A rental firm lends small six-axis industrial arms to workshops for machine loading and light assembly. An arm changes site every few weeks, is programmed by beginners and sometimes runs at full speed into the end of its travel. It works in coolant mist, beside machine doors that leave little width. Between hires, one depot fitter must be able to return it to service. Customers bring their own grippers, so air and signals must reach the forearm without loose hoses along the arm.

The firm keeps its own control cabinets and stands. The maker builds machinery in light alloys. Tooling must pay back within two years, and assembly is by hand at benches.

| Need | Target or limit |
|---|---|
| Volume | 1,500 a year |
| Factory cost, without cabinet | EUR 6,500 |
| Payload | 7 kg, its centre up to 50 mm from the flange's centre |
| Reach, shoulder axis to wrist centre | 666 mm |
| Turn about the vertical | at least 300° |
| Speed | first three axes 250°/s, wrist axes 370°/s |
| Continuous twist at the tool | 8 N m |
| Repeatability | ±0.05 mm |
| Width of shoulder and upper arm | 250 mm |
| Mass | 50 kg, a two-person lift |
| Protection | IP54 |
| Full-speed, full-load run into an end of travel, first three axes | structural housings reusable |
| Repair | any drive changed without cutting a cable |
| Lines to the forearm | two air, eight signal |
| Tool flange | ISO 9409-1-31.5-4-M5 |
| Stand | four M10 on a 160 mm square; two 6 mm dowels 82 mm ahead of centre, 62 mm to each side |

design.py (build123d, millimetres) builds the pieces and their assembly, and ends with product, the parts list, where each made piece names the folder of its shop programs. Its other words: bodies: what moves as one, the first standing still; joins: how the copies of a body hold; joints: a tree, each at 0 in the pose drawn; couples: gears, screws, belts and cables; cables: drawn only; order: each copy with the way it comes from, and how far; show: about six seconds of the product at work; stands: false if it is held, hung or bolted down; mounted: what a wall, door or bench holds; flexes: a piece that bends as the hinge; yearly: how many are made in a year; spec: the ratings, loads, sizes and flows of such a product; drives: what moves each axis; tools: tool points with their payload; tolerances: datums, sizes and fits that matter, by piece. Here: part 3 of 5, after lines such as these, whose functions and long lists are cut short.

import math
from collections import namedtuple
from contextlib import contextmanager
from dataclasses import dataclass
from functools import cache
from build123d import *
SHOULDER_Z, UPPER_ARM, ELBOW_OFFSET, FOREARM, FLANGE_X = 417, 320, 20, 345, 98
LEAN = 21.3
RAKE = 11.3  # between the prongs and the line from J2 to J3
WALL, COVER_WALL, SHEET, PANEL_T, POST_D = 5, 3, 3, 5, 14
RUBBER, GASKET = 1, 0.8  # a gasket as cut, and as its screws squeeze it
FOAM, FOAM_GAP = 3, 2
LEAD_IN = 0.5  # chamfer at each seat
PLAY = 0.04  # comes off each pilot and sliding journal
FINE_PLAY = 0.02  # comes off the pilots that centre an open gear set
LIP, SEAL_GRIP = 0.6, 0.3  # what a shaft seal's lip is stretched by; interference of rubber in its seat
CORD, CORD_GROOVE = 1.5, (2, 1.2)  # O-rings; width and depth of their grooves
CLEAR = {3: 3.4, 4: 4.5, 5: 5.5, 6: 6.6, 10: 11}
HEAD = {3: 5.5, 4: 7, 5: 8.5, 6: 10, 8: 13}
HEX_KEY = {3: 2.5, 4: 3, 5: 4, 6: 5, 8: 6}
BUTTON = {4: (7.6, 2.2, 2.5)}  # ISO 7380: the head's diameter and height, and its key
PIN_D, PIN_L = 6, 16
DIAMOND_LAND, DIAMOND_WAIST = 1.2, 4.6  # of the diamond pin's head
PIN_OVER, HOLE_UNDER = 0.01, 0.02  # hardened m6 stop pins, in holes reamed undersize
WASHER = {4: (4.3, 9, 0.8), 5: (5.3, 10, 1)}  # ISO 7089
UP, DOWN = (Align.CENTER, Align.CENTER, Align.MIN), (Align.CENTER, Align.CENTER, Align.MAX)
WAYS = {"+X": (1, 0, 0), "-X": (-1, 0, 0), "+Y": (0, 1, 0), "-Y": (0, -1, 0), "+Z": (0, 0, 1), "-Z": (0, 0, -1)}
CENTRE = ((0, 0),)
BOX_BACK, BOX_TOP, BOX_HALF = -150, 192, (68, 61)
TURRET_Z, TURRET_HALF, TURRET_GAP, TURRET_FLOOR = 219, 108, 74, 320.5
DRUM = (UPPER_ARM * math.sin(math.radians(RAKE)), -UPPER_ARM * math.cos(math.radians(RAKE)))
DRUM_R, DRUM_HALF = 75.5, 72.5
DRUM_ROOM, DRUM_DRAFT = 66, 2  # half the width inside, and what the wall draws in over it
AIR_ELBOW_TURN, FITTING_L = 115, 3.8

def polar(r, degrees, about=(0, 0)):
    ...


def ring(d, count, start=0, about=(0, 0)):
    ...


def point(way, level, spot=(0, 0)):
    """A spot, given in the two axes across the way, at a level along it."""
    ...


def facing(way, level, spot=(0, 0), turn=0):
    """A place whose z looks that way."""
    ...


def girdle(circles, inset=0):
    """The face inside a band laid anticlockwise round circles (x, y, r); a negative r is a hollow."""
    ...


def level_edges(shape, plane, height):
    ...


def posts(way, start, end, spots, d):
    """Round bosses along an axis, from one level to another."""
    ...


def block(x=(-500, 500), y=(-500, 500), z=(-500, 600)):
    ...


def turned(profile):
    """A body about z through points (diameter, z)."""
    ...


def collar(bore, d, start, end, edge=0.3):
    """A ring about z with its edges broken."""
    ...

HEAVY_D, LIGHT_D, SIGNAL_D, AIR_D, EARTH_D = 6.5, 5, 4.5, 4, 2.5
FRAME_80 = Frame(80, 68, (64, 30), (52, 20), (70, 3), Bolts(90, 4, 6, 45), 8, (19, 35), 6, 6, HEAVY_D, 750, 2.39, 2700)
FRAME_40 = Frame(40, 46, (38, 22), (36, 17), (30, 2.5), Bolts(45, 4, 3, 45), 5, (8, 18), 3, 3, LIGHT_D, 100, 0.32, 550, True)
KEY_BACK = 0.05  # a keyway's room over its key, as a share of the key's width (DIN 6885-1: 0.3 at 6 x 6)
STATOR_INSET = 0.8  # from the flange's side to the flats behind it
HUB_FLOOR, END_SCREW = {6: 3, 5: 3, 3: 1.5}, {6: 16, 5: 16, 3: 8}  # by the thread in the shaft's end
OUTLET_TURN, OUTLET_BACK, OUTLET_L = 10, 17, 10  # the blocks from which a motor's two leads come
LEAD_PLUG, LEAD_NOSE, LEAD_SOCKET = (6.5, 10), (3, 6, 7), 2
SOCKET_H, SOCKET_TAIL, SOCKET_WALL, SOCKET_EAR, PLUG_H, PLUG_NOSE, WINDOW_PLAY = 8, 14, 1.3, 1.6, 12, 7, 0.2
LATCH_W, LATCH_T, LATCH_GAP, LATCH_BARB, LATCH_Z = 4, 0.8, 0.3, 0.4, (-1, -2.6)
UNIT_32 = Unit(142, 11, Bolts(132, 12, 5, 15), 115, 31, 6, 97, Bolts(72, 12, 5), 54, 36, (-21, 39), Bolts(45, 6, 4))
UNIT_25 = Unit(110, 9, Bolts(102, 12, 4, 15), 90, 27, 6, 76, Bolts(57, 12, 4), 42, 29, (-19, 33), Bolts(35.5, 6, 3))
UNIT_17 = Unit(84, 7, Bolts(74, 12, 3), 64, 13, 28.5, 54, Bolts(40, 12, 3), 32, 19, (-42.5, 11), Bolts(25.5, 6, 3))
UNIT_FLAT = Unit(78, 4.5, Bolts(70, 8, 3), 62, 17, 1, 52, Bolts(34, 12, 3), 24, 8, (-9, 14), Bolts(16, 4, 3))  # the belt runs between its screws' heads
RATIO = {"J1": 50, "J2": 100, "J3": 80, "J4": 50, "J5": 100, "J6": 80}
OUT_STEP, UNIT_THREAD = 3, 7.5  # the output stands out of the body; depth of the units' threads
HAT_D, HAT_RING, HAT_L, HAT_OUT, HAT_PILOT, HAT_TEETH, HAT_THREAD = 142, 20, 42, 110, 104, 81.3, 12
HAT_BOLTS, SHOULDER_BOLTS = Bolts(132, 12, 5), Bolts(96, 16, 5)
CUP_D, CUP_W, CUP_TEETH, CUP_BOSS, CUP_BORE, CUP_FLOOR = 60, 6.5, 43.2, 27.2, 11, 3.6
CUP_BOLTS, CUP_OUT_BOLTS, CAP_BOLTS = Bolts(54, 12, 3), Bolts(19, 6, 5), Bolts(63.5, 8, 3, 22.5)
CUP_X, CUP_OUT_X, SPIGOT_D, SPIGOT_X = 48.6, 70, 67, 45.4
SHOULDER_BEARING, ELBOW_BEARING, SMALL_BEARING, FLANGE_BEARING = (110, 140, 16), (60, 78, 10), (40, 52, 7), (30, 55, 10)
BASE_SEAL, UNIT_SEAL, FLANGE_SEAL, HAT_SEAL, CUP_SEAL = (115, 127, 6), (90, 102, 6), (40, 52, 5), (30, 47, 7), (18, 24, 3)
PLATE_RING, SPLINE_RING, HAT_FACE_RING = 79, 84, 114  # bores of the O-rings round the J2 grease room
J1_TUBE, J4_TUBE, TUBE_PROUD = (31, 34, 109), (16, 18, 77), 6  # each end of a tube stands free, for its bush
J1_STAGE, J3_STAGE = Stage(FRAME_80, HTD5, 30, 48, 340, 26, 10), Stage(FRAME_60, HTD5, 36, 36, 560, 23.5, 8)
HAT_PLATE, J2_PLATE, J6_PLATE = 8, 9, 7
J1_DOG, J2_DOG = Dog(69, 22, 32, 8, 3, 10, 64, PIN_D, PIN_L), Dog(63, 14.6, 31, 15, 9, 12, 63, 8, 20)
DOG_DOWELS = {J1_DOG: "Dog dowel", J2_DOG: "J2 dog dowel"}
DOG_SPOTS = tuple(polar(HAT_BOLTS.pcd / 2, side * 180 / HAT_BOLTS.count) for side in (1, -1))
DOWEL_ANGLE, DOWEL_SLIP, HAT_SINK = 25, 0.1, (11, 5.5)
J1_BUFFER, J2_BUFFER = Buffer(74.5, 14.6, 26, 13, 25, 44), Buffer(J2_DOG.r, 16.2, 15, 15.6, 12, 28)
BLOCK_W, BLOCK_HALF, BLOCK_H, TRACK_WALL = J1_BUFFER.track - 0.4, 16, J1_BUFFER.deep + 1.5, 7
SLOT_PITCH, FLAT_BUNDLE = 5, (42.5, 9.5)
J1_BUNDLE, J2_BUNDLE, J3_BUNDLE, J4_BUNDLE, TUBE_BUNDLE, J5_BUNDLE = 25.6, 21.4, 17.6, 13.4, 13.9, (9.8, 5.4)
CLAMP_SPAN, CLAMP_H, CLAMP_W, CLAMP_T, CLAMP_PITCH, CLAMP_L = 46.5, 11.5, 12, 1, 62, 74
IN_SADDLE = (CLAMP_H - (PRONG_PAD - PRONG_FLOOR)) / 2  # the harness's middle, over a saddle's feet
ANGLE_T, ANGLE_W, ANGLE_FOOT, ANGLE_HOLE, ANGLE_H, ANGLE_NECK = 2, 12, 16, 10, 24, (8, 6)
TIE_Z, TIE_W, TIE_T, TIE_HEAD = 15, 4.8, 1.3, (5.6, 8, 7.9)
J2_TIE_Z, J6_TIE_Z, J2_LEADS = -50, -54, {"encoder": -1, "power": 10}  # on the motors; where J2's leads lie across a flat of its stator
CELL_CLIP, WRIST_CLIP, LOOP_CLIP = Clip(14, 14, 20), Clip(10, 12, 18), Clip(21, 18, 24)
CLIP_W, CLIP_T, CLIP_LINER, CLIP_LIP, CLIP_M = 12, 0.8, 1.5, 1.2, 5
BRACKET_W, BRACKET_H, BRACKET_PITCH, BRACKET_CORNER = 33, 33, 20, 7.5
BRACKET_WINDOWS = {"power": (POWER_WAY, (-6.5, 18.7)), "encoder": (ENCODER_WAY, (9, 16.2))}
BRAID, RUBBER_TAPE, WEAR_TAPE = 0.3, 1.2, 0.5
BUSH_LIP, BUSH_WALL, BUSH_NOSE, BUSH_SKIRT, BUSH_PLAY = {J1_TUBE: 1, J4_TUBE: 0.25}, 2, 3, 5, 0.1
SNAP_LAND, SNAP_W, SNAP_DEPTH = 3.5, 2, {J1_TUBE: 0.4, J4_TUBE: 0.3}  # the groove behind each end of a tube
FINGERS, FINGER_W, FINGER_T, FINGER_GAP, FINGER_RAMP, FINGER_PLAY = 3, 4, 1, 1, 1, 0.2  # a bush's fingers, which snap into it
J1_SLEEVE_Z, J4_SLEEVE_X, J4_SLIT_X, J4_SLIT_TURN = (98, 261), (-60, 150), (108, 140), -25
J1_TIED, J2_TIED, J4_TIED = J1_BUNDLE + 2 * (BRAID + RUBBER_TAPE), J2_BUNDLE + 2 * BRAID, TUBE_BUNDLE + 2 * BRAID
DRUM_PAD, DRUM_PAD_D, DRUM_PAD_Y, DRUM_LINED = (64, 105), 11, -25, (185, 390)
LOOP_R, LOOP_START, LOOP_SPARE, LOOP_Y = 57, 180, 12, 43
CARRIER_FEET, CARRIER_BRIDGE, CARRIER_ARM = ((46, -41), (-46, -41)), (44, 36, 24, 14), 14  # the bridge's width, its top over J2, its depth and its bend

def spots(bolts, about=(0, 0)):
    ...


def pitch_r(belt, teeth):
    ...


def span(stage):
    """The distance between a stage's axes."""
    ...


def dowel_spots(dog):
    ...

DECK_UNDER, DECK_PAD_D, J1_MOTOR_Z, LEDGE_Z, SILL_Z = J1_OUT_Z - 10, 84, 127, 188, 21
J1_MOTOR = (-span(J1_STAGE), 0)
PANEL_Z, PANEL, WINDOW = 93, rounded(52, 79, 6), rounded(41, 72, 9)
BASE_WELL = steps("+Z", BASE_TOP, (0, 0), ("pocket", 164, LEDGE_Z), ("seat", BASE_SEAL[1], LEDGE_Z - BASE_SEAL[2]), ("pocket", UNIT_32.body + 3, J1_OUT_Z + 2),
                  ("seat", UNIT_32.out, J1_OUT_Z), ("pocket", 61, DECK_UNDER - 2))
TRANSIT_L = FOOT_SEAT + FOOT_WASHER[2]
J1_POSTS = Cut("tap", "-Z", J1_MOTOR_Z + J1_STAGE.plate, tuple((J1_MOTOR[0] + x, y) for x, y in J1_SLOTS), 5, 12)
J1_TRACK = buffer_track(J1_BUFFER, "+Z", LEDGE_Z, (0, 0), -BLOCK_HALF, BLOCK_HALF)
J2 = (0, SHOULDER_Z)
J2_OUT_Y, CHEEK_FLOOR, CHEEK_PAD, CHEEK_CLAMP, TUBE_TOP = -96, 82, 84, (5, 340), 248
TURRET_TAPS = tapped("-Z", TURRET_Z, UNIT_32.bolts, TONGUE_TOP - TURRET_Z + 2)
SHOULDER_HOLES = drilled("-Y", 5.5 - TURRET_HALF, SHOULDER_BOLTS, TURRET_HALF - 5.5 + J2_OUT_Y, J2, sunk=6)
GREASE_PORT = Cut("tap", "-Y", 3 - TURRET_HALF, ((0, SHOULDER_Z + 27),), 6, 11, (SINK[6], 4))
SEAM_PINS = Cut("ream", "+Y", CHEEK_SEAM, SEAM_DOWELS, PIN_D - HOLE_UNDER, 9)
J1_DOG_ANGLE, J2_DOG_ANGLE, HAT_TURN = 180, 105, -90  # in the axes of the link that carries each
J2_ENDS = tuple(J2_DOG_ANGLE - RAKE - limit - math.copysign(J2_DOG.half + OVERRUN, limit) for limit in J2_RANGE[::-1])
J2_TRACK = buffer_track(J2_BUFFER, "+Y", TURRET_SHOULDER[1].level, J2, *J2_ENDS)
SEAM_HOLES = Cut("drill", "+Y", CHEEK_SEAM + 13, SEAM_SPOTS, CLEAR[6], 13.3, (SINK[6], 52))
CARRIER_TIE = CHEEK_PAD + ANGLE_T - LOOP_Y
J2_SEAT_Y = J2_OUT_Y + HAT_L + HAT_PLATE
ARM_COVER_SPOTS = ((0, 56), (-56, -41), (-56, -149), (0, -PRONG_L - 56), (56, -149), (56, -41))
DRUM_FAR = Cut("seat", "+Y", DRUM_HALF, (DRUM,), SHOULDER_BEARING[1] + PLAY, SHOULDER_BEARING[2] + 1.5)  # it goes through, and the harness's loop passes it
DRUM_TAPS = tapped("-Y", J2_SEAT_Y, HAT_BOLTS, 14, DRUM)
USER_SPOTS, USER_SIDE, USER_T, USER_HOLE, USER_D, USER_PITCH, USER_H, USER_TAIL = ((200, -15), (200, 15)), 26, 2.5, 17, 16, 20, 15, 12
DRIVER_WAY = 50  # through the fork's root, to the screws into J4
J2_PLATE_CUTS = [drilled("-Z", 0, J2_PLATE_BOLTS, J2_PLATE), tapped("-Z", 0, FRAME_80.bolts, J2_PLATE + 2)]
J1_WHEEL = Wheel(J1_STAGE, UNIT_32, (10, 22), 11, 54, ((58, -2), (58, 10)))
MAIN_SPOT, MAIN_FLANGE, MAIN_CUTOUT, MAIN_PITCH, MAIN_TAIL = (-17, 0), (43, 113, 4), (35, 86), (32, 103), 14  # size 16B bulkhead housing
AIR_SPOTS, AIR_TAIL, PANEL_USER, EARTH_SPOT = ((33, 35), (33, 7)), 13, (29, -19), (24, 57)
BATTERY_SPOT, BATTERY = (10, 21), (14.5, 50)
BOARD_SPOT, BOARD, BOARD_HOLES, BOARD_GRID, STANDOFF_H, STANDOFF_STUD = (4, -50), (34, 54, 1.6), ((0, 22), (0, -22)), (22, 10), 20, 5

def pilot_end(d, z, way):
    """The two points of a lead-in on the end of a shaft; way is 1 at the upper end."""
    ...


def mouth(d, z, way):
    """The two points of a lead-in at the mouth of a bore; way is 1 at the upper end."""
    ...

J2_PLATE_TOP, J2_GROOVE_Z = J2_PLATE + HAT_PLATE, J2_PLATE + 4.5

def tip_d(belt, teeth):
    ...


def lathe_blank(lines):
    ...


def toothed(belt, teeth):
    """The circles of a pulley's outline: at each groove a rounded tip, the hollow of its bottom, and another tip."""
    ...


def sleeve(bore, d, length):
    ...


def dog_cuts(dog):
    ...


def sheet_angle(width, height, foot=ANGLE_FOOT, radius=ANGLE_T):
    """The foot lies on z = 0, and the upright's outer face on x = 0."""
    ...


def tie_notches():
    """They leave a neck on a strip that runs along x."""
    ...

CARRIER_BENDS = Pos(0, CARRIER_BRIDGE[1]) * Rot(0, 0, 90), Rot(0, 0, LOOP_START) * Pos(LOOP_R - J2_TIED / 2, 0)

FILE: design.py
def carrier_panel():
    (x, y), (width, top, _, radius) = CARRIER_FEET[0], CARRIER_BRIDGE
    edge, half, root, side = POST_D / 2, width / 2, top - radius - 2 * ANGLE_T, CARRIER_BENDS[1].position.X + 3 * ANGLE_T
    with BuildSketch() as panel:
        Polygon((-x - edge, y - edge), (x + edge, y - edge), (x + edge, y + edge), (half, -CARRIER_ARM / 2), (half, root), (-half, root), (-half, CARRIER_ARM / 2),
                (side, CARRIER_ARM / 2), (side, y + 3 * edge), (-x - edge, y + edge), align=None)
        fillet(panel.vertices().filter_by(lambda corner: corner.Y < 0), 4)
        with Locations(*CARRIER_FEET):
            Circle(CLEAR[4] / 2, mode=Mode.SUBTRACT)
    return panel.sketch


def make_j2_cable_carrier():
    """The origin is on J2. Its bridge keeps the harness off the turning encoder, and its arm holds the start of the loop"""
    width, _, depth, radius = CARRIER_BRIDGE
    with BuildPart() as carrier:
        extrude(carrier_panel(), ANGLE_T)
        with Locations(CARRIER_BENDS[0]):
            add(sheet_angle(width, depth, radius + 3 * ANGLE_T, radius))
        with Locations(CARRIER_BENDS[1]):
            add(sheet_angle(CARRIER_ARM, CARRIER_TIE + ANGLE_W / 2, 4 * ANGLE_T))
        extrude(CARRIER_BENDS[1] * facing("+X", 0, (0, CARRIER_TIE)) * tie_notches(), -ANGLE_T, mode=Mode.SUBTRACT)
    return carrier.part


def make_cable_saddle():
    x, low, high = (CLAMP_SPAN + CLAMP_T) / 2, CLAMP_T / 2, CLAMP_H + CLAMP_T / 2
    with BuildPart() as clamp:
        with BuildSketch(Plane.XZ):
            with BuildLine():
                FilletPolyline((-CLAMP_L / 2, low), (-x, low), (-x, high), (x, high), (x, low), (CLAMP_L / 2, low), radius=1.5 * CLAMP_T)
            trace(line_width=CLAMP_T)
        extrude(amount=CLAMP_W / 2, both=True)
        with GridLocations(CLAMP_PITCH, 0, 2, 1):
            Hole(CLEAR[4] / 2)
    return clamp.part


def make_battery_board():
    with BuildPart() as board:
        Box(*BOARD, align=UP)
        with Locations(*BOARD_HOLES):
            Hole(1.6)
    return board.part


# ================================================================ bought: motors
def keyed(frame, start, end, play=0, back=0):
    """A motor's shaft with its DIN 6885 key, or the bore that takes it."""
    d = frame.shaft[0]
    with BuildPart() as shaft:
        with BuildSketch(Plane.XY.offset(start)):
            Circle((d - play) / 2)
            Rectangle(d / 2 + (0.4 + back) * frame.key - play, frame.key - play, align=(Align.MIN, Align.CENTER))
        extrude(amount=end - start)
    return shaft.part


def outlet(frame, line):
    """The diameter of a motor's power or encoder lead, and the middle of its block or plug; x points outward."""
    d, turn, back = (frame.lead, OUTLET_TURN, OUTLET_BACK) if line == "power" else (SIGNAL_D, -OUTLET_TURN, frame.brake[1] + frame.encoder[1] / 2)
    return d, Rot(0, 0, turn) * Pos(frame.brake[0] / 2 + (LEAD_SOCKET + LEAD_PLUG[0] / 2 if frame.plugged else d / 2 + 0.5), 0, -frame.stator - back)


def lead_nose(line, play=0):
    """One corner is cut off as a key. The power and encoder keys are mirrored, so that neither plug goes into the other's socket"""
    with BuildPart() as nose:
        with Locations((-LEAD_PLUG[0] / 2, 0)):
            Box(*(size - play for size in LEAD_NOSE), align=(Align.MAX, Align.CENTER, Align.CENTER))
        chamfer(nose.edges().filter_by(Axis.X).group_by(Axis.Y)[0].sort_by(Axis.Z)[0 if line == "power" else 1], 1.5)
    return nose.part


def make_lead_plug(line):
    """The latch on its side hooks into the motor's socket."""
    top, side = LEAD_PLUG[0] / 2, LEAD_PLUG[1] / 2
    arm, catch, tip = side + LATCH_GAP, LATCH_Z[0] - top - 0.05, -LEAD_SOCKET - top
    with BuildPart() as plug:
        Box(*LEAD_PLUG, OUTLET_L)
        add(lead_nose(line, 0.1))
        with BuildSketch():
            Polygon((top, side), (top, arm + LATCH_T), (tip, arm + LATCH_T), (tip, arm), (catch - 0.25, side - LATCH_BARB), (catch, side - LATCH_BARB), (catch, arm),
                    (top - 1, arm), (top - 1, side), align=None)
        extrude(amount=LATCH_W / 2, both=True)
    return plug.part


def with_outlet(case, frame, line):
    (d, place), (height, width) = outlet(frame, line), LEAD_PLUG
    with BuildPart() as part:
        add(case)
        with Locations(place * Pos(-height / 2 if frame.plugged else d / 2 + 1, 0, 0)):
            Box(*(LEAD_PLUG if frame.plugged else (d + 9, d + 2)), OUTLET_L, align=(Align.MAX, Align.CENTER, Align.CENTER))
        if frame.plugged:
            with Locations(place):
                add(lead_nose(line), mode=Mode.SUBTRACT)
                add(block([z - height / 2 for z in LATCH_Z], (width / 2 - LATCH_BARB - 0.1, width / 2), (-LATCH_W / 2 - 0.2, LATCH_W / 2 + 0.2)), mode=Mode.SUBTRACT)
    return part.part


def make_motor_stator(frame):
    with BuildPart() as stator:
        Box(frame.side, frame.side, frame.flange, align=DOWN)
        fillet(stator.edges().filter_by(Axis.Z), frame.side / 8)
        with BuildSketch():
            RegularPolygon(frame.side / 2 - STATOR_INSET, 8, major_radius=False, rotation=22.5)
        extrude(amount=-frame.stator)
        Cylinder((frame.pilot[0] - PLAY) / 2, frame.pilot[1], align=UP)
        add(posts("+Z", 5 - frame.stator, -frame.flange, CENTRE, frame.side / 2 + 1), mode=Mode.SUBTRACT)
        Hole(frame.shaft[0] / 2 + 0.03)
        with Locations(*spots(frame.bolts)):
            Hole(CLEAR[frame.bolts.m] / 2)
    return stator.part


def make_motor_rotor(frame):
    d, length = frame.shaft
    with BuildPart() as rotor:
        add(posts("+Z", -frame.stator - frame.brake[1] - 4, length, CENTRE, d - PLAY))
        add(posts("+Z", 5.2 - frame.stator, -frame.flange - 0.2, CENTRE, frame.side / 2))
        add(keyed(frame, length / 3, length, PLAY))
        with Locations((0, 0, length)):
            Hole(frame.end / 2, END_SCREW[frame.end])
    return rotor.part


def make_motor_brake(frame):
    return with_outlet(collar(frame.shaft[0] + 0.06, frame.brake[0], -frame.stator - frame.brake[1], -frame.stator), frame, "power")


def make_motor_encoder(frame):
    with BuildPart() as encoder:
        with Locations((0, 0, -frame.stator - frame.brake[1])):
            Cylinder(frame.encoder[0] / 2, frame.encoder[1], align=DOWN)
            fillet(encoder.edges().sort_by(Axis.Z)[0], 3)
            Hole(frame.shaft[0] / 2 + 0.3, 5)
    return with_outlet(encoder.part, frame, "encoder")


def on_shaft(hub, frame):
    """A hub with a blind, keyed bore; one screw draws its floor onto the shaft's end."""
    length = frame.shaft[1]
    with BuildPart() as part:
        add(hub)
        add(keyed(frame, 0, length, back=KEY_BACK), mode=Mode.SUBTRACT)
        add(posts("+Z", length + HUB_FLOOR[frame.end], length + 30, CENTRE, HEAD[frame.end] + 4), mode=Mode.SUBTRACT)
        add(posts("+Z", 0, length + 30, CENTRE, CLEAR[frame.end]), mode=Mode.SUBTRACT)
    return part.part


def make_motor_pulley(stage):
    belt, frame, d = stage.belt, stage.frame, tip_d(stage.belt, stage.small)
    low, high = stage.mid - belt.width / 2 - 0.3, stage.mid + belt.width / 2 + 0.3
    hub, top = frame.shaft[0] + 10, max(high + belt.rim, frame.shaft[1] + HUB_FLOOR[frame.end])
    with BuildPart() as pulley:
        extrude(Plane.XY.offset(low) * girdle(toothed(belt, stage.small)), high - low, dir=(0, 0, 1))
        add(posts("+Z", low - belt.rim, low, CENTRE, d + 4) + posts("+Z", high, high + belt.rim, CENTRE, d + 4))
        add(posts("+Z", stage.plate + 1, top, CENTRE, hub))
    return on_shaft(pulley.part, frame)


def make_belt(stage):
    """The motor's pulley turns about the origin, the reducer's on the x axis."""
    belt, c = stage.belt, span(stage)
    r1, r2 = pitch_r(belt, stage.small), pitch_r(belt, stage.large)
    wrap, run = math.acos((r1 - r2) / c), math.sqrt(c * c - (r2 - r1) ** 2)

    def along(s, out):
        side, s = math.copysign(1, s), abs(s)
        if s > stage.length / 2:
            side, s = -side, stage.length - s
        straight = min(max(s - r2 * wrap, 0), run)
        if straight < run:
            x, y = polar(straight, math.degrees(wrap) + 90, polar(r2 + out, math.degrees(min(s / r2, wrap)), (c, 0)))
        else:
            x, y = polar(r1 + out, math.degrees(wrap + (s - r2 * wrap - run) / r1))
        return x, side * y

    (foot, height), half = belt.tooth, stage.length // belt.pitch // 2
    teeth = [Edge.make_three_point_arc(*(along(k * belt.pitch + u, 0.03 - belt.land - h) for u, h in ((-foot / 2, 0), (0, height), (foot / 2, 0)))) for k in range(-half, half)]
    inside = Wire([edge for a, b in zip(teeth, teeth[1:] + teeth[:1]) for edge in (a, Edge.make_line(a @ 1, b @ 0))])
    with BuildPart() as loop:
        extrude(Face(girdle(((c, 0, r2), (0, 0, r1)), -belt.back).outer_wire(), [inside]), belt.width, dir=(0, 0, 1))
    return loop.part

# ================================================================ bought: reducers, bearings and seals
def unit_threads(bolts, z, way, depth=UNIT_THREAD):
    return posts("+Z", z, z - way * depth, spots(bolts), bolts.m)


def make_unit_housing(unit):
    with BuildPart() as housing:
        add(collar(unit.shaft + 0.1, unit.body - PLAY, -unit.thick - unit.back, unit.reach - OUT_STEP, LEAD_IN))
        Cylinder(unit.flange / 2, unit.thick, align=DOWN)
        Hole(unit.shaft / 2 + 0.05)
        add(posts("+Z", 2, unit.reach, CENTRE, unit.out + 0.1), mode=Mode.SUBTRACT)  # the output turns in here, on crossed rollers
        with Locations(*spots(unit.bolts)):
            Hole(CLEAR[unit.bolts.m] / 2)
        if unit is UNIT_25:  # ordered with a notch, which clears the upper arm's top boss
            with Locations(ARM_COVER_SPOTS[0]):
                Hole(5.6)
        if unit is UNIT_32:  # ordered with two reamed holes, for the dog's dowels
            with Locations(Rot(0, 0, J1_DOG_ANGLE)), Locations(*dowel_spots(J1_DOG)):
                Hole((J1_DOG.pin + DOWEL_SLIP) / 2)
    return housing.part


def make_unit_output(unit):
    with BuildPart() as output:
        add(collar(unit.shaft + 0.6, unit.out - PLAY, 2.1, unit.reach, LEAD_IN))
        add(unit_threads(unit.out_bolts, unit.reach, 1), mode=Mode.SUBTRACT)
    return output.part


def make_unit_shaft(unit):
    with BuildPart() as shaft:
        add(collar(unit.bore, unit.shaft - PLAY, *unit.ends))
        add(unit_threads(unit.in_bolts, unit.ends[0], -1) + unit_threads(unit.in_bolts, unit.ends[1], 1), mode=Mode.SUBTRACT)
    return shaft.part


def face_groove(bore):
    """For an O-ring; it rises from z = 0."""
    width, depth = CORD_GROOVE
    return sleeve(bore + CORD - width, bore + CORD + width, depth)


def make_hat_flexspline():
    """The hat with the outer ring of the crossed roller bearing. It is ordered with sunk screw seats, and two reamed holes for the dog's dowels."""
    d, cup = HAT_D - PLAY, HAT_TEETH - 0.2
    with BuildPart() as hat:
        add(turned([(HAT_PILOT + 1, 0), *pilot_end(d, 0, -1), (d, HAT_RING), (HAT_OUT + 0.1, HAT_RING), (HAT_OUT + 0.1, 3.2), (cup + 3, 3.2), (cup, 5), (cup, HAT_L - 1),
                    (cup - 1.6, HAT_L - 1), (cup - 1.6, 4.6), (cup + 2.2, 2.4), (HAT_PILOT, 2.4), (HAT_PILOT, LEAD_IN)]))
        add(face_groove(HAT_FACE_RING), mode=Mode.SUBTRACT)
        with Locations(*spots(HAT_BOLTS)):
            Hole(CLEAR[HAT_BOLTS.m] / 2)
        add(posts("+Z", HAT_RING - HAT_SINK[1], HAT_RING, spots(HAT_BOLTS), HAT_SINK[0]), mode=Mode.SUBTRACT)
        with Locations(facing("+Z", HAT_RING, turn=J2_DOG_ANGLE - HAT_TURN)), Locations(*dowel_spots(J2_DOG)):
            Hole((J2_DOG.pin + DOWEL_SLIP) / 2, J2_DOG.pin_l / 2 + 1)
    return hat.part


def make_hat_circular_spline():
    """The circular spline with the inner ring of the crossed roller bearing."""
    with BuildPart() as spline:
        add(turned([(HAT_TEETH + 6, 3.3), (HAT_OUT - PLAY, 3.3), *pilot_end(HAT_OUT - PLAY, HAT_L, 1), (HAT_TEETH, HAT_L), (HAT_TEETH, HAT_L - 14), (HAT_TEETH + 6, HAT_L - 14)]))
        add(unit_threads(SHOULDER_BOLTS, HAT_L, 1, HAT_THREAD), mode=Mode.SUBTRACT)
        with Locations(facing("-Z", HAT_L)):
            add(face_groove(SPLINE_RING), mode=Mode.SUBTRACT)
    return spline.part


def wave_generator(frame, d, start, end, hub, hub_start, coupling):
    """The cam floats on its hub by an Oldham coupling, and so centres itself in the gear; they are drawn as one"""
    top = max(end, frame.shaft[1] + HUB_FLOOR[frame.end])
    with BuildPart() as cam:
        add(posts("+Z", start, end, CENTRE, d))
        add(collar(0.8 * d, 0.92 * d, end - 1.5, end + 1), mode=Mode.SUBTRACT)  # between the races of its thin bearing
        add(turned([(0, hub_start), *pilot_end(hub, hub_start, -1), (hub, top), (0, top)]))
        add(posts("+Z", *coupling, CENTRE, 0.6 * d))
    return on_shaft(cam.part, frame)


def make_hat_wave_generator():
    top = J2_PLATE + HAT_PLATE + HAT_L - 2
    return wave_generator(FRAME_80, HAT_TEETH - 1.9, top - 11, top, HAT_SEAL[0], 6, (top - 20, top - 11))


def make_cup_wave_generator():
    top = J6_PLATE + CUP_W
    return wave_generator(FRAME_40, CUP_TEETH - 1.9, J6_PLATE + 0.3, top, CUP_SEAL[0], 3.2, (top, top + 4))


def make_cup_circular_spline():
    with BuildPart() as spline:
        add(collar(CUP_TEETH, CUP_D - FINE_PLAY, CUP_X - CUP_W, CUP_X, LEAD_IN))
        add(posts("+Z", 0, CUP_X, spots(CUP_BOLTS), CLEAR[CUP_BOLTS.m]), mode=Mode.SUBTRACT)
    return spline.part


def make_cup_flexspline():
    d, rim, face = CUP_TEETH - 0.2, CUP_X - CUP_W + 0.3, CUP_OUT_X
    with BuildPart() as cup:
        add(turned([*mouth(CUP_BORE, face, 1), (CUP_BOSS, face), (CUP_BOSS, face - 0.5), (d - 3, face - 0.5), (d, face - 2), (d, rim), (d - 1.6, rim), (d - 1.6, face - 2.4),
                    (d - 3.8, face - 1.3), (CUP_BOSS, face - 1.3), (CUP_BOSS, face - CUP_FLOOR), (CUP_BORE, face - CUP_FLOOR)]))
        add(posts("+Z", 0, face, spots(CUP_OUT_BOLTS), CLEAR[CUP_OUT_BOLTS.m]), mode=Mode.SUBTRACT)
    return cup.part


def raceway(bore, d, width, gap):
    mid = bore + 0.45 * (d - bore) + gap
    return [(mid, 0), (mid, 0.3 * width), (mid + 0.2 * (d - bore), width / 2), (mid, 0.7 * width), (mid, width)]


def make_inner_ring(bore, d, width):
    return lathe_blank((raceway(bore, d, width, 0), [*mouth(bore, 0, -1), *mouth(bore, width, 1)]))


def make_outer_ring(bore, d, width):
    return lathe_blank(([*pilot_end(d, 0, -1), *pilot_end(d, width, 1)], raceway(bore, d, width, 0.14)))


def make_lip_seal(bore, d, width):
    shape = ((0.9, 0), (1, 0.1), (1, 1), (0.25, 1), (0.2, 0.75), (0, 0.3), (0.2, 0.1), (0.4, 0.1), (0.4, 0.75), (0.72, 0.75), (0.72, 0))
    return turned([(bore - LIP + a * (d + SEAL_GRIP - bore + LIP), b * width) for a, b in shape])


def make_o_ring(bore):
    with BuildPart() as cord:
        Torus((bore + CORD) / 2, CORD / 2)
    return cord.part


def make_blanking_plug():
    d = DRIVER_WAY + SEAL_GRIP
    return turned([(0, 1.5), (d + 3, 1.5), (d + 5, 0), (d, 0), (d, -8), (d - 2, -10), (d - 6, -10), (d - 6, -1), (0, -1)])


# ================================================================ bought: stops, fasteners, sockets and fittings
def make_stop_pin(stop):
    return make_pin(stop.pin + PIN_OVER, stop.length)


def make_buffer(stop):
    return collar(stop.pin - SEAL_GRIP, stop.buffer, 0, stop.high)


def plug_nose(kind, play=0):
    """One corner is cut off as a key."""
    with BuildPart() as nose:
        Box(kind.width - 2 * SOCKET_WALL - play, kind.length - 2 * SOCKET_WALL - play, PLUG_NOSE, align=DOWN)
        chamfer(nose.edges().filter_by(Axis.Z)[0], 1.5)
    return nose.part


def make_socket(kind):
    """Its flange lies on z = 0, and two ears spring out behind the panel."""
    side, ear, catch = kind.length / 2, kind.length / 2 + SOCKET_EAR, -ANGLE_T - 0.05
    with BuildPart() as socket:
        Box(kind.width + 2, kind.length + 5, 1.5, align=UP)
        with Locations((0, 0, SOCKET_H)):
            Box(kind.width, kind.length, SOCKET_H + SOCKET_TAIL, align=DOWN)
            add(plug_nose(kind), mode=Mode.SUBTRACT)
            add(block((-kind.width / 2, LATCH_BARB + 0.1 - kind.width / 2), (-LATCH_W / 2 - 0.2, LATCH_W / 2 + 0.2), LATCH_Z), mode=Mode.SUBTRACT)
        with BuildSketch(Plane.YZ):
            Polygon((side, -SOCKET_TAIL), (ear, 2 - SOCKET_TAIL), (ear, catch - 2.5), (ear + LATCH_BARB + WINDOW_PLAY, catch), (ear, catch), (ear, -0.3), (ear - LATCH_T, -0.3),
                    (ear - LATCH_T, 2.5 - SOCKET_TAIL), (side, 2.5 - SOCKET_TAIL), align=None)
            mirror(about=Plane.YZ)
        extrude(amount=LATCH_W / 2, both=True)
    return socket.part


def make_plug(kind):
    side, (catch, tip) = -kind.width / 2, LATCH_Z
    arm, root = side - LATCH_GAP, PLUG_H - 2
    with BuildPart() as plug:
        Box(kind.width, kind.length, PLUG_H, align=UP)
        chamfer(plug.edges().group_by(Axis.Z)[-1].sort_by(Axis.X)[1:], 1)
        add(plug_nose(kind, 0.1))
        with BuildSketch(Plane.XZ):
            Polygon((side, PLUG_H), (arm - LATCH_T, PLUG_H), (arm - LATCH_T, tip), (arm, tip), (side + LATCH_BARB, catch - 0.3), (side + LATCH_BARB, catch - 0.05),
                    (arm, catch - 0.05), (arm, root), (side, root), align=None)
        extrude(amount=LATCH_W / 2, both=True)
    return plug.part


def make_screw(m, length):
    """ISO 4762."""
    with BuildPart() as screw:
        add(turned([(0, -length), (0.77 * m, -length), (m, 0.12 * m - length), (m, 0), (HEAD[m], 0), (HEAD[m], 0.9 * m), (HEAD[m] - 0.18 * m, m), (0, m)]))
        with BuildSketch(Plane.XY.offset(m)):
            RegularPolygon(HEX_KEY[m] / 2, 6, major_radius=False)
        extrude(amount=-0.55 * m, mode=Mode.SUBTRACT)
    return screw.part


def make_button_screw(m, length):
    """ISO 7380. Its low head stays well above the feet, under the bottom plate"""
    d, high, key = BUTTON[m]
    rim, crown = (d / 2, 0.15 * high), (0.2 * d, high)
    with BuildPart() as screw:
        with BuildSketch(Plane.XZ):
            with BuildLine():
                Polyline(crown, (0, high), (0, -length), (0.385 * m, -length), (m / 2, 0.12 * m - length), (m / 2, 0), (d / 2, 0), rim)
                RadiusArc(crown, rim, d / 2)
            make_face()
        revolve(axis=Axis.Z)
        with BuildSketch(Plane.XY.offset(high)):
            RegularPolygon(key / 2, 6, major_radius=False)
        extrude(amount=-0.6 * high, mode=Mode.SUBTRACT)
    return screw.part


def make_washer(size):
    return sleeve(*size)


def make_transit_bolt():
    return make_screw(8, TRANSIT_L)


def make_pin(d, length):
    return turned([(0, 0), (d - 1.2, 0), (d, 0.6), (d, length - 0.6), (d - 1.2, length), (0, length)])


def make_diamond_pin():
    """Its shank is pressed in. Its head bears on two lands, and is relieved along x."""
    r, land, waist = (PIN_D - FINE_PLAY) / 2, DIAMOND_LAND / 2, DIAMOND_WAIST / 2
    tip = math.sqrt(r ** 2 - land ** 2)
    peak = tip * waist / (waist - land)
    with BuildPart() as pin:
        add(make_pin(PIN_D + PIN_OVER, PIN_L))
        with BuildSketch(Plane.XY.offset(SEAM_PINS.depth), mode=Mode.PRIVATE) as head:
            Polygon((waist, 0), (0, peak), (-waist, 0), (0, -peak))
            Circle(r, mode=Mode.INTERSECT)
        with BuildSketch(Plane.XY.offset(SEAM_PINS.depth)):
            Circle(PIN_D)
            add(head.sketch_local, mode=Mode.SUBTRACT)
        extrude(amount=PIN_L, mode=Mode.SUBTRACT)
    return pin.part


def make_screw_plug(m, head, height, length):
    with BuildPart() as plug:
        add(turned([(0, -length), *pilot_end(m, -length, -1), (m, 0), (head, 0), *pilot_end(head, height, 1), (0, height)]))
        with Locations((0, 0, height)):
            Box(1.2, head, 2.4, mode=Mode.SUBTRACT)
    return plug.part


def fitting(across, height, stem):
    """A hexagon with an M5 thread below it, and a hollow stem through points (diameter, z)."""
    with BuildPart() as body:
        with BuildSketch():
            RegularPolygon(across / 2, 6, major_radius=False)
        extrude(amount=height)
        Cylinder(2.5, FITTING_L, align=DOWN)
        add(turned([(0, stem[0][1]), *stem, (0, stem[-1][1])]))
        Hole(1)
    return body.part


def make_air_inlet():
    with BuildPart() as inlet:
        add(fitting(12, 4, [(2.8, -AIR_TAIL), (3.6, 3 - AIR_TAIL), (3, 3 - AIR_TAIL), (3, 1), (11, 1), (11, 11)]))
        add(posts("+Z", 2, 11, CENTRE, 8) + posts("+Z", 5, 7.5, CENTRE, 8.8), mode=Mode.SUBTRACT)
    return inlet.part


def make_air_collar():
    with BuildPart() as release:
        add(collar(6, 13, 11, 17, 0.6))
        add(turned([(6, 5.5), (7.6, 5.5), (8.7, 7.4), (7.9, 7.4), (7.9, 12), (6, 12)]))
    return release.part


def make_hose_nipple():
    return fitting(8, 3, [(3, 1), (3, 7), (3.6, 7), (2.8, 10)])


def make_air_elbow():
    with BuildPart() as elbow:
        add(fitting(9, 4, [(7, 1), (7, 8)]))
        with Locations(facing("+X", 0, (0, 11.5))):
            Sphere(7.5)
            Cylinder(7.5, 17, align=UP)
            Cylinder(5, 20, align=UP)
            Cylinder(3, 20, align=UP, mode=Mode.SUBTRACT)
            add(turned([(0, -8), (15, -8), (15, -5), (8, -5), (8, -4.4), (0, -4.4)]), mode=Mode.SUBTRACT)  # its back is a ring round a sunk flat
        Cylinder(1, 11.5, align=UP, mode=Mode.SUBTRACT)
    return elbow.part


def make_user_socket(height):
    with BuildPart() as socket:
        with BuildSketch():
            RectangleRounded(USER_SIDE, USER_SIDE, 3)
            with GridLocations(USER_PITCH, USER_PITCH, 2, 2):
                Circle(CLEAR[3] / 2, mode=Mode.SUBTRACT)
        extrude(amount=USER_T)
        add(posts("+Z", -USER_TAIL, height + 2, CENTRE, USER_D))
        with BuildSketch():
            RegularPolygon(10, 8, major_radius=False, rotation=22.5)
        extrude(amount=height - 1)
        with Locations((0, 0, height + 2)), PolarLocations(4.5, 8):
            Hole(0.7, 5)
    return socket.part


def make_dust_cap():
    bore, z = USER_D - SEAL_GRIP, USER_H - 1
    return turned([(0, z + 3), (bore, z + 3), (bore, z), (25, z), (25, z + 6), (22, z + 7.5), (8, z + 7.5), (4.5, z + 9.5), (4.5, z + 11), (8, z + 12), (8, z + 14), (0, z + 14)])


def make_main_socket():
    width, length, thick = MAIN_FLANGE
    with BuildPart() as socket:
        with BuildSketch():
            RectangleRounded(width, length, 4)
            with GridLocations(*MAIN_PITCH, 2, 2):
                Circle(CLEAR[4] / 2, mode=Mode.SUBTRACT)
        extrude(amount=thick)
        with BuildSketch():
            RectangleRounded(width, 93, 4)
        extrude(amount=28)
        with BuildSketch():
            RectangleRounded(MAIN_CUTOUT[0] - 2, MAIN_CUTOUT[1] - 2, 2)
        extrude(amount=-PANEL_T - MAIN_TAIL)
        with Locations((0, 0, 28)):
            Box(*MAIN_CUTOUT, 8, mode=Mode.SUBTRACT)
            with GridLocations(4.5, 5.5, 6, 12):
                Hole(1.2, 10)
        add(posts("+X", -width / 2 - 3, width / 2 + 3, ((-22, 14), (22, 14)), 5))  # studs for the plug's levers
    return socket.part


def make_standoff():
    with BuildPart() as standoff:
        with BuildSketch():
            RegularPolygon(2.75, 6, major_radius=False)
        extrude(amount=STANDOFF_H)
        Cylinder(1.5, STANDOFF_STUD, align=DOWN)
        with Locations((0, 0, STANDOFF_H)):
            Hole(1.5, STANDOFF_STUD + 1)
    return standoff.part


def make_battery():
    with BuildPart() as cell:
        Cylinder(BATTERY[0] / 2, BATTERY[1], rotation=(90, 0, 0))
        fillet(cell.edges().filter_by(GeomType.CIRCLE), 1)
    return cell.part


def clip_axis(clip):
    return clip.d / 2 + CLIP_LINER + CLIP_T


def make_p_clip(clip):
    """The steel band, drawn shut."""
    with BuildPart() as band:
        with BuildSketch(Plane.XZ):
            Rectangle(clip.end, 2 * CLIP_T, align=(Align.MIN, Align.MIN))
            with Locations((0, clip_axis(clip))):
                Circle(clip_axis(clip))
                Circle(clip_axis(clip) - CLIP_T, mode=Mode.SUBTRACT)
        extrude(amount=CLIP_W / 2, both=True)
        fillet(band.edges().filter_by(Axis.Z).group_by(Axis.X)[-1], 0.4 * CLIP_W)
        with Locations((clip.reach, 0)):
            Hole(WASHER[CLIP_M][0] / 2)
    return band.part


def make_clip_liner(clip):
    """A rubber channel whose lips grip the band's edges."""
    band, lip, inner, outer = clip.d + 2 * CLIP_LINER, 2 * clip_axis(clip) - 0.2, CLIP_W / 2, CLIP_W / 2 + CLIP_LIP
    with BuildPart() as liner:
        with Locations(facing("+Y", 0, (0, clip_axis(clip)))):
            add(turned([(clip.d, -outer), (lip, -outer), (lip, -inner), (band, -inner), (band, inner), (lip, inner), (lip, outer), (clip.d, outer)]))
    return liner.part


def strap_tie(held, z, head):
    """Drawn shut round circles; its head stands on the first of them, at an angle."""
    with BuildPart() as tie:
        with BuildSketch(Plane.XY.offset(z)):
            add(girdle(held, -TIE_T))
            add(girdle(held), mode=Mode.SUBTRACT)
        extrude(amount=TIE_W / 2, both=True)
        with Locations((*polar(held[0][2] + TIE_HEAD[0] / 2 + 0.2, head, held[0]), z)):
            Box(*TIE_HEAD, rotation=(0, 0, head))
    return tie.part


def make_cable_tie(bundle, head=0):
    """Round a tab's neck and the bundle, in the tab's axes."""
    return strap_tie(((bundle / 2, 0, bundle / 2), *((-ANGLE_T / 2, side * (ANGLE_NECK[0] - ANGLE_T) / 2, 0.7 * ANGLE_T) for side in (1, -1))), TIE_Z, head)


def on_brake(frame, line):
    """A motor's own lead, as a circle."""
    d, place = outlet(frame, line)
    return place.position.X, place.position.Y, d / 2


def on_stator(line):
    """One of the J2 motor's own leads, as a circle."""
    d = outlet(FRAME_80, line)[0]
    return FRAME_80.side / 2 - STATOR_INSET + d / 2, J2_LEADS[line], d / 2


def make_j2_cable_tie():
    """Round the J2 motor's stator and its own two leads, which it keeps out of the loop's way."""
    edges = ring((FRAME_80.side - 2 * STATOR_INSET) / math.cos(math.pi / 8) - 2, 8, 22.5)
    return strap_tie((*((*edge, 1) for edge in edges[1:]), on_stator("encoder"), on_stator("power")), J2_TIE_Z, 67.5)


def make_j6_cable_tie():
    """Round the J6 motor's brake and its two leads, in the motor's axes."""
    return strap_tie(((0, 0, FRAME_40.brake[0] / 2), on_brake(FRAME_40, "encoder"), on_brake(FRAME_40, "power")), J6_TIE_Z, 135)


def make_harness_wrap():
    """Foam tape round the harness, in a saddle's axes; it is drawn at its free thickness."""
    width, height = FLAT_BUNDLE
    with BuildPart() as wrap:
        with BuildSketch(Plane.XZ):
            with Locations((0, IN_SADDLE)):
                SlotOverall(width + 2 * FOAM, height + 2 * FOAM)
                SlotOverall(width, height, mode=Mode.SUBTRACT)
        extrude(amount=CLAMP_W / 2 + 1, both=True)
    return wrap.part


def make_tube_bush(tube):
    """It snaps over a tube's end, which lies on z = 0. Its rounded throat is narrower than the tube, and keeps the harness off the metal."""
    bore, d, _ = tube
    throat, seat, outside = bore - 2 * BUSH_LIP[tube], d + BUSH_PLAY, d + 2 * BUSH_WALL
    barb, back, catch = d - 2 * SNAP_DEPTH[tube], seat + 2 * FINGER_T, -SNAP_LAND - FINGER_PLAY
    with BuildPart() as fingers:
        with PolarLocations(d / 2, FINGERS):
            Box(3 * BUSH_WALL, FINGER_W, BUSH_SKIRT, align=DOWN)
        add(turned([(seat, 0), (seat, catch), (barb, catch), (barb, FINGER_RAMP - BUSH_SKIRT), (seat, -BUSH_SKIRT), (back, -BUSH_SKIRT), (back, 0)]), mode=Mode.INTERSECT)
    with BuildPart() as bush:
        add(turned([(throat, BUSH_NOSE), (throat, 0), (seat, 0), *mouth(seat, -BUSH_SKIRT, -1)[::-1], (outside, -BUSH_SKIRT), (outside, BUSH_NOSE)]))
        for height, radius in ((BUSH_NOSE, BUSH_NOSE - 0.5), (0, 0.2)):
            fillet(min(level_edges(bush.part, Plane.XY, height), key=lambda edge: edge.length), radius)
        with PolarLocations(d / 2, FINGERS):
            Box(3 * BUSH_WALL, FINGER_W + 2 * FINGER_GAP, BUSH_SKIRT, align=DOWN, mode=Mode.SUBTRACT)
        add(fingers.part)
    return bush.part


def make_j1_sleeve():
    return sleeve(J1_BUNDLE, J1_BUNDLE + 2 * BRAID, J1_SLEEVE_Z[1] - J1_SLEEVE_Z[0])


def make_j4_sleeve():
    """It turns with the tube that it lines. The air tubes leave it through an opening, ahead of the tie."""
    start, end = J4_SLEEVE_X
    with BuildPart() as hose:
        add(sleeve(TUBE_BUNDLE, J4_TIED, end - start))
        add(block(x=(1, J4_TIED), z=[x - start for x in J4_SLIT_X]), rotation=(0, 0, J4_SLIT_TURN), mode=Mode.SUBTRACT)
    return hose.part


def make_tie_wrap():
    return sleeve(J1_BUNDLE + 2 * BRAID, J1_TIED, 2 * (ANGLE_H - TIE_Z) + 2)


def make_drum_liner():
    """Two strips on the drum's wall, which is drafted from its middle; z runs along J2, toward the reducer."""
    wall = [(DRUM_R - WALL + DRUM_DRAFT * (1 - abs(y) / DRUM_ROOM), -y) for y in (DRUM_PAD_Y, 0, DRUM_FAR.floor)]
    with BuildPart() as liner:
        with BuildSketch(Plane.XZ.rotated((0, 0, DRUM_LINED[0]))):
            Polygon(*wall, *((r - WEAR_TAPE, z) for r, z in wall[::-1]), align=None)
        revolve(axis=Axis.Z, revolution_arc=DRUM_LINED[1] - DRUM_LINED[0])
    return liner.part


def make_earth_tag():
    with BuildPart() as tag:
        add(sleeve(4.3, 8, 1))
        with Locations((0, 7.5)):
            Box(4, 8, 1, align=UP)
        with Locations((0, 9)):
            Box(4, 5, 4, align=UP)
    return tag.part


# ================================================================ the fitter's records: places, bodies, joins and order
FLOOR = Location()
ELBOW_AT = Pos(*point("+Y", 0, polar(UPPER_ARM, 90 + LEAN, J2)))
ARM_AT = ELBOW_AT * Rot(0, RAKE - LEAN, 0)
FORE_AT = ELBOW_AT * Pos(0, 0, ELBOW_OFFSET)
WRIST_AT = FORE_AT * Pos(FOREARM, 0, 0)
NOSE_AT = WRIST_AT * facing("+X", 0)
PANEL_AT = facing("-X", BOX_BACK - GASKET, (0, PANEL_Z), 180)
LINKS = {"base": FLOOR, "turret": FLOOR, "upper arm": ARM_AT, "elbow": ELBOW_AT, "forearm": FORE_AT, "wrist": WRIST_AT, "flange": WRIST_AT, "J2 loop": FLOOR}
UNITS = {UNIT_32: "Size 32", UNIT_25: "Size 25", UNIT_17: "Size 17", UNIT_FLAT: "Flat 17"}
BEARINGS = {SHOULDER_BEARING: "Bearing 6822", ELBOW_BEARING: "Bearing 6812", SMALL_BEARING: "Bearing 6808", FLANGE_BEARING: "Crossed roller"}

PLACES, BODIES, JOINS, SPINDLES, COUPLES, MOTORS, OUTLETS, SOCKETS = {}, {link: [] for link in LINKS}, [], [], [], {}, {}, {}
BENCHES = [[]]  # the order of assembly, and after it the groups that are being built aside


def spot_of(place, *local):
    return [round(v, 3) for v in (place * Pos(*(local or (0, 0, 0)))).position]


def along(place, x=0, y=0, z=0):
    """A move, given in a place's own axes."""
    return [round(v, 5) for v in (place * Pos(x, y, z)).position - place.position]


def stand(piece, body, place):
    PLACES.setdefault(piece, []).append(place)
    name = f"{piece}-{len(PLACES[piece])}"
    BODIES.setdefault(body, []).append(name)
    return name


def bring(names, place, *moves):
    """One step of the order. The moves lead out, in the place's axes; a number is a move along its z."""
    path = [along(place, *move) if isinstance(move, tuple) else along(place, z=move) for move in moves]
    way = Vector(path[0])
    BENCHES[-1].append({"put": names, **({"path": path} if path[1:] else {"from": list(way.normalized()), "travel": round(way.length)})})
    return names


def put(piece, body, place, *moves, into=None, by="press"):
    name = stand(piece, body, place)
    if moves:
        bring([name], place, *moves)
    else:
        BENCHES[-1].append({"put": [name]})
    if into:
        JOINS.append([name, into, by])
    return name


@contextmanager
def aside(group, place, *moves):
    BENCHES.append([])
    yield
    built = BENCHES.pop()
    BENCHES[-1].append({"group": group, "steps": built})
    bring(["@" + group], place, *moves)


def screws(m, length, body, frame, places, *moves):
    """Class 12.9, set with threadlocker, which also seals the holes that go through."""
    bring([stand(f"Screw M{m}x{length}", body, frame * place) for place in places], frame * places[0], *(moves or (length + 30,)))


def seats(way, level, bolts):
    return [facing(way, level, spot) for spot in spots(bolts)]


def washer_screws(m, length, body, frame, places, travel):
    bring([stand(f"Washer M{m}", body, frame * place) for place in places], frame * places[0], travel)
    screws(m, length, body, frame, [place * Pos(0, 0, WASHER[m][2]) for place in places], travel)


def stop_pin(stop, body, tip, travel, into):
    """The pin's free end is at "tip", whose z looks along it."""
    return put(f"Stop pin {stop.length}", body, tip, travel, into=into)


def stop_dog(joint, dog, body, place, length, travel):
    with aside(joint + " dog", place, travel):
        name = put(joint + " stop dog", body, place)
        for spot in dowel_spots(dog):
            put(DOG_DOWELS[dog], body, place * Pos(*spot, -dog.pin_l / 2), -30, into=name)
    screws(HAT_BOLTS.m, length, body, place, dog_cuts(dog)[1].places(), travel)


def buffers(joint, buffer, body, floor, ends, into):
    """One is turned over. A spot of glue at its round end keeps each in the track."""
    for place, travel in ((Rot(0, 0, ends[0]) * facing("-Z", buffer.high), -70), (Rot(0, 0, ends[1]), 70)):
        put(joint + " buffer", body, floor * place, travel, into=into, by="glue")


def beside(dog_place, frame, places):
    """The places of a flange's screws that aren't under its dog."""
    return [place for place in places if all(math.dist(spot_of(frame * place), spot_of(dog_place, *spot)) > 1 for spot in DOG_SPOTS)]


def o_ring(bore, body, place, travel):
    put(f"O-ring {bore}", body, place, travel)


def bearing(size, place, body, inner_body, travel=30, bonded_in=None, bonded_on=None):
    """A ring that is neither bonded nor clamped slides in its seat, so that the reducer's own bearing alone locates a joint."""
    rings = bring([stand(BEARINGS[size] + " outer ring", body, place), stand(BEARINGS[size] + " inner ring", inner_body, place)], place, travel)
    JOINS.extend([name, seat, "glue"] for name, seat in zip(rings, (bonded_in, bonded_on)) if seat)
    return rings


def spindle(name, on, place):
    SPINDLES.append({"name": name, "type": "hinge", "on": on, "moves": name, "at": spot_of(place), "axis": along(place, z=1)})
    return name


def geared(body, joint, ratio, generator, spline):
    COUPLES.append({"follows": body, "drive": joint, "ratio": ratio, "between": [generator, spline], "unit": True})


def motor(joint, frame, body, place):
    """A motor, screwed to its plate."""
    name = f"Motor {frame.watts} W"
    MOTORS[joint] = [stand(name + " stator", body, place), stand(name + " rotor", spindle(joint + " rotor", body, place), place)]
    bring([*MOTORS[joint], stand(name + " brake", body, place), stand(name + " encoder", body, place)], place, -60)
    screws(frame.bolts.m, 2 * frame.flange, body, place, seats("-Z", -frame.flange, frame.bolts), 140)
    OUTLETS.update({f"{joint} {line}": (body, place * outlet(frame, line)[1], outlet(frame, line)[0]) for line in ("power", "encoder")})


def motor_plugs(joint):
    for line, plug, case in (("power", "Lead plug", "brake"), ("encoder", "Encoder lead plug", "encoder")):
        body, place, _ = OUTLETS[f"{joint} {line}"]
        put(plug, body, place, (15, 0, 0), into=MOTORS[joint][0].replace("stator", case), by="snap")


def connectors(body, panel, face, windows, turn, *moves):
    """Each socket snaps into its window in the panel's face, and its plug into it."""
    for line, (kind, spot) in windows.items():
        place = SOCKETS[body, line] = face * Pos(*spot) * Rot(0, 0, turn)
        socket = put(kind.name + " socket", body, place, *moves, into=panel, by="snap")
        put(kind.name + " plug", body, place * Pos(0, 0, SOCKET_H), *moves, into=socket, by="snap")


def socket_bracket(joint, body, place, travel, over_foot=False):
    bracket = put("Socket bracket", body, place, travel)
    screws(4, 6, body, place, [Pos(*spot, ANGLE_T) for spot in ring(BRACKET_PITCH, 2, 90, (-ANGLE_HOLE, 0))], travel)
    for line, (kind, spot) in BRACKET_WINDOWS.items():
        face = facing("-X", -ANGLE_T, spot) if over_foot else facing("+X", 0, spot)
        connectors(body, bracket, place * face, {f"{joint} {line}": (kind, (0, 0))}, 0, 25)


def end_screw(joint, frame, place):
    screws(frame.end, END_SCREW[frame.end], joint + " rotor", place, [Pos(0, 0, frame.shaft[1] + HUB_FLOOR[frame.end])])


def reducer(joint, unit, ratio, body, out_body, motor_body, seat, travel):
    """A closed unit; its seat is given in the axes of the link that carries the housing. Its bolted faces are set with anaerobic flange sealant."""
    place = LINKS[body] * seat
    turned_to = Pos(place.position) * Rot(*LINKS[out_body].orientation) * Rot(*seat.orientation)
    name = UNITS[unit] + " reducer"
    parts = [stand(name + " housing", body, place), stand(name + " output", out_body, turned_to), stand(name + " input", spindle(joint + " input", motor_body, place), place)]
    bring(parts, place, travel)
    geared(joint + " input", joint, ratio, parts[2], parts[0 if out_body == motor_body else 1])
    return place


def wheel(joint, kind, place, length, travel):
    name = put(joint + " pulley", joint + " input", place, travel)
    screws(kind.unit.in_bolts.m, length, joint + " input", place, seats("+Z", kind.web, kind.unit.in_bolts), travel)
    return name


def belt_motor(joint, stage, body, place, turn, *moves):
    """Plate, motor and pulley go in as one."""
    at = place * Rot(0, 0, turn)
    with aside(joint + " motor", place, *moves):
        put(joint + " motor plate", body, place)
        motor(joint, stage.frame, body, at)
        put(joint + " motor pulley", joint + " rotor", at, 45)
        end_screw(joint, stage.frame, at)


def belt(joint, stage, body, place):
    name = stand(joint + " belt", body, place * Pos(0, 0, stage.mid - stage.belt.width / 2))
    BENCHES[-1].append({"put": [name], "in_place": "wound"})  # it is endless, and is looped on while the motor's plate is slack
    COUPLES.append({"follows": joint + " rotor", "drive": joint + " input", "between": [joint + " motor pulley-1", joint + " pulley-1"], "belt": name})

def wound_on(piece, body, place, *held, by="tie"):
    name = stand(piece, body, place)
    BENCHES[-1].append({"put": [name], "in_place": "tied" if held and by == "tie" else "wound"})
    JOINS.extend([name, other, by] for other in held)
    return name


def cable_saddle(body, place, floor):
    wound_on("Harness wrap", body, place, floor, by="glue")
    put("Cable saddle", body, place, 30)
    washer_screws(4, 6, body, place, [Pos(side * CLAMP_PITCH / 2, 0, CLAMP_T) for side in (1, -1)], 40)


def p_clip(piece, body, place, *moves):
    """Gives the liner, which does the gripping."""
    names = [stand(piece, body, place), stand(piece + " liner", body, place)]
    bring(names, place, *(moves or (70,)))
    return names[1]


def earth_tag(body, place):
    put("Earth tag", body, place, 30)
    screws(4, 6, body, place, [Pos(0, 0, 1)])


# ================================================================ the joints, from the base out
def fit_j1():
    base = put("Base", "base", FLOOR)
    put("Base seal", "base", Pos(0, 0, BASE_WELL[1].floor), 50, into=base)
    buffers("J1", J1_BUFFER, "base", Pos(0, 0, J1_TRACK.floor), (-BLOCK_HALF, BLOCK_HALF), base)
    put("J1 stop block", "base", Pos(0, 0, J1_TRACK.floor), 70, into=base, by="rests")  # greased; the reducer's flange keeps it from lifting out
    with aside("turret", FLOOR, 90):
        turret = put("Turret", "turret", FLOOR)
        tube = put("J1 cable tube", "turret", facing("-Z", TUBE_TOP + TUBE_PROUD), 45, into=turret, by="glue")
        put("J1 tube bush", "turret", facing("+Z", TUBE_TOP + TUBE_PROUD), 15, (0, 120, 0), into=tube, by="snap")
        flange = facing("-Z", TURRET_Z - UNIT_32.thick)
        unit = reducer("J1", UNIT_32, -(RATIO["J1"] + 1), "turret", "base", "base", flange, 100)
        dog = flange * Rot(0, 0, J1_DOG_ANGLE)
        screws(5, 20, "turret", FLOOR, beside(dog, FLOOR, TURRET_TAPS.places(UNIT_32.thick)), 90)
        stop_dog("J1", J1_DOG, "turret", dog, 25, 90)
    screws(5, 16, "base", FLOOR, seats("-Z", DECK_UNDER, UNIT_32.out_bolts), 200)
    wheel("J1", J1_WHEEL, unit * Pos(0, 0, UNIT_32.ends[1]), 16, 200)
    put("J1 tube bush", "turret", facing("-Z", TUBE_TOP + TUBE_PROUD - J1_TUBE[2]), 200, into=tube, by="snap")
    plate = Pos(*J1_MOTOR, J1_MOTOR_Z)
    belt_motor("J1", J1_STAGE, "base", plate, 0, -32, (45, 0, 0), -160)
    washer_screws(5, 20, "base", FLOOR, J1_POSTS.places(J1_STAGE.plate), 160)
    belt("J1", J1_STAGE, "base", plate)


def fit_j2():
    """The motor goes in from the cheek's side, and comes out while the arm stays on its reducer.
    The harness is clipped in the drum, threaded through the cheek and tied to its carrier; its loop is fed round the motor as the cheek goes on."""
    seat = ARM_AT * facing("-Y", J2_SEAT_Y, DRUM, HAT_TURN)
    plate, sunk = J2_MOTOR_AT, CORD_GROOVE[1] - CORD / 2
    buffers("J2", J2_BUFFER, "turret", facing("+Y", J2_TRACK.floor, J2), (-J2_ENDS[1], -J2_ENDS[0]), "Turret-1")
    with aside("upper arm", FLOOR, (0, 150, 0)):
        wound_on("Drum liner", "upper arm", ARM_AT * facing("-Y", 0, DRUM), put("Upper arm", "upper arm", ARM_AT), by="glue")
        put("J2 reducer plate", "upper arm", seat, 60)
        o_ring(HAT_FACE_RING, "upper arm", seat * Pos(0, 0, HAT_PLATE + sunk), 60)
        flexspline, _ = bring([stand("Hat 32 flexspline", "upper arm", seat * Pos(0, 0, HAT_PLATE)),
                               stand("Hat 32 circular spline", "turret", facing("-Y", J2_OUT_Y + HAT_L, J2))], seat, 60)
        o_ring(SPLINE_RING, "turret", facing("-Y", J2_OUT_Y + sunk, J2), 30)
        dog = ARM_AT * facing("-Y", J2_SEAT_Y - HAT_PLATE - HAT_RING, DRUM, J2_DOG_ANGLE)
        screws(5, 35, "upper arm", ARM_AT, beside(dog * Pos(0, 0, -HAT_SINK[1]), ARM_AT, DRUM_TAPS.places(HAT_PLATE + HAT_RING - HAT_SINK[1])))
        stop_dog("J2", J2_DOG, "upper arm", dog, 50, 80)
    screws(5, 16, "turret", FLOOR, SHOULDER_HOLES.places())
    with aside("J2 motor", plate, -190):
        holder = put("J2 motor plate", "upper arm", plate)
        put("J2 input seal", "upper arm", plate * facing("-Z", J2_PLATE_TOP), -30, into=holder)
        o_ring(PLATE_RING, "upper arm", plate * Pos(0, 0, J2_GROOVE_Z), 30)
        motor("J2", FRAME_80, "upper arm", J2_MOTOR_AT)
        geared("J2 rotor", "J2", RATIO["J2"] + 1, put("Hat 32 wave generator", "J2 rotor", J2_MOTOR_AT, 60), flexspline)
        end_screw("J2", FRAME_80, J2_MOTOR_AT)
        wound_on("J2 cable tie", "upper arm", J2_TIE_AT, MOTORS["J2"][0])
    screws(5, 16, "upper arm", plate, J2_PLATE_CUTS[0].places(), 160)
    p_clip("Loop clip", "upper arm", LOOP_CLIP_AT, 15, (LOOP_R - 5, -5, 0), 120)
    screws(CLIP_M, 12, "upper arm", LOOP_CLIP_AT, [Pos(LOOP_CLIP.reach, 0, 2 * CLIP_T)], 140)
    put("Grease plug", "turret", GREASE_PORT.places()[0] * Rot(0, 0, 70), 30)
    dowel, diamond = SEAM_PINS.places(-SEAM_PINS.depth)  # the dowel locates the cheek; the diamond pin, relieved toward it, only clocks it
    put("Dowel", "turret", dowel, 80, into="Turret-1")
    put("Diamond pin", "turret", Plane(diamond.position, dowel.position - diamond.position, WAYS[SEAM_PINS.way]).location, 80, into="Turret-1")
    with aside("cheek", FLOOR, (0, 120, 0)):
        cheek = put("Turret cheek", "turret", FLOOR)
        bearing(SHOULDER_BEARING, facing("-Y", DRUM_HALF, J2), "upper arm", "turret", 50, bonded_on=cheek)
        place = facing("-Y", CHEEK_PAD + ANGLE_T, J2)
        carrier = put("J2 cable carrier", "turret", place, -70)
        washer_screws(4, 8, "turret", place, [facing("-Z", 0, spot) for spot in CARRIER_FEET], 40)
        braided = wound_on("J2 sleeve", "J2 loop", FLOOR)
        wound_on("Loop tie", "turret", Pos(J2_TIED / 2 - LOOP_R, LOOP_Y, SHOULDER_Z - TIE_Z) * Rot(0, 0, LOOP_START), carrier, braided)
    screws(6, 25, "turret", FLOOR, SEAM_HOLES.places(), 90)  # the seam's land is set with anaerobic flange sealant
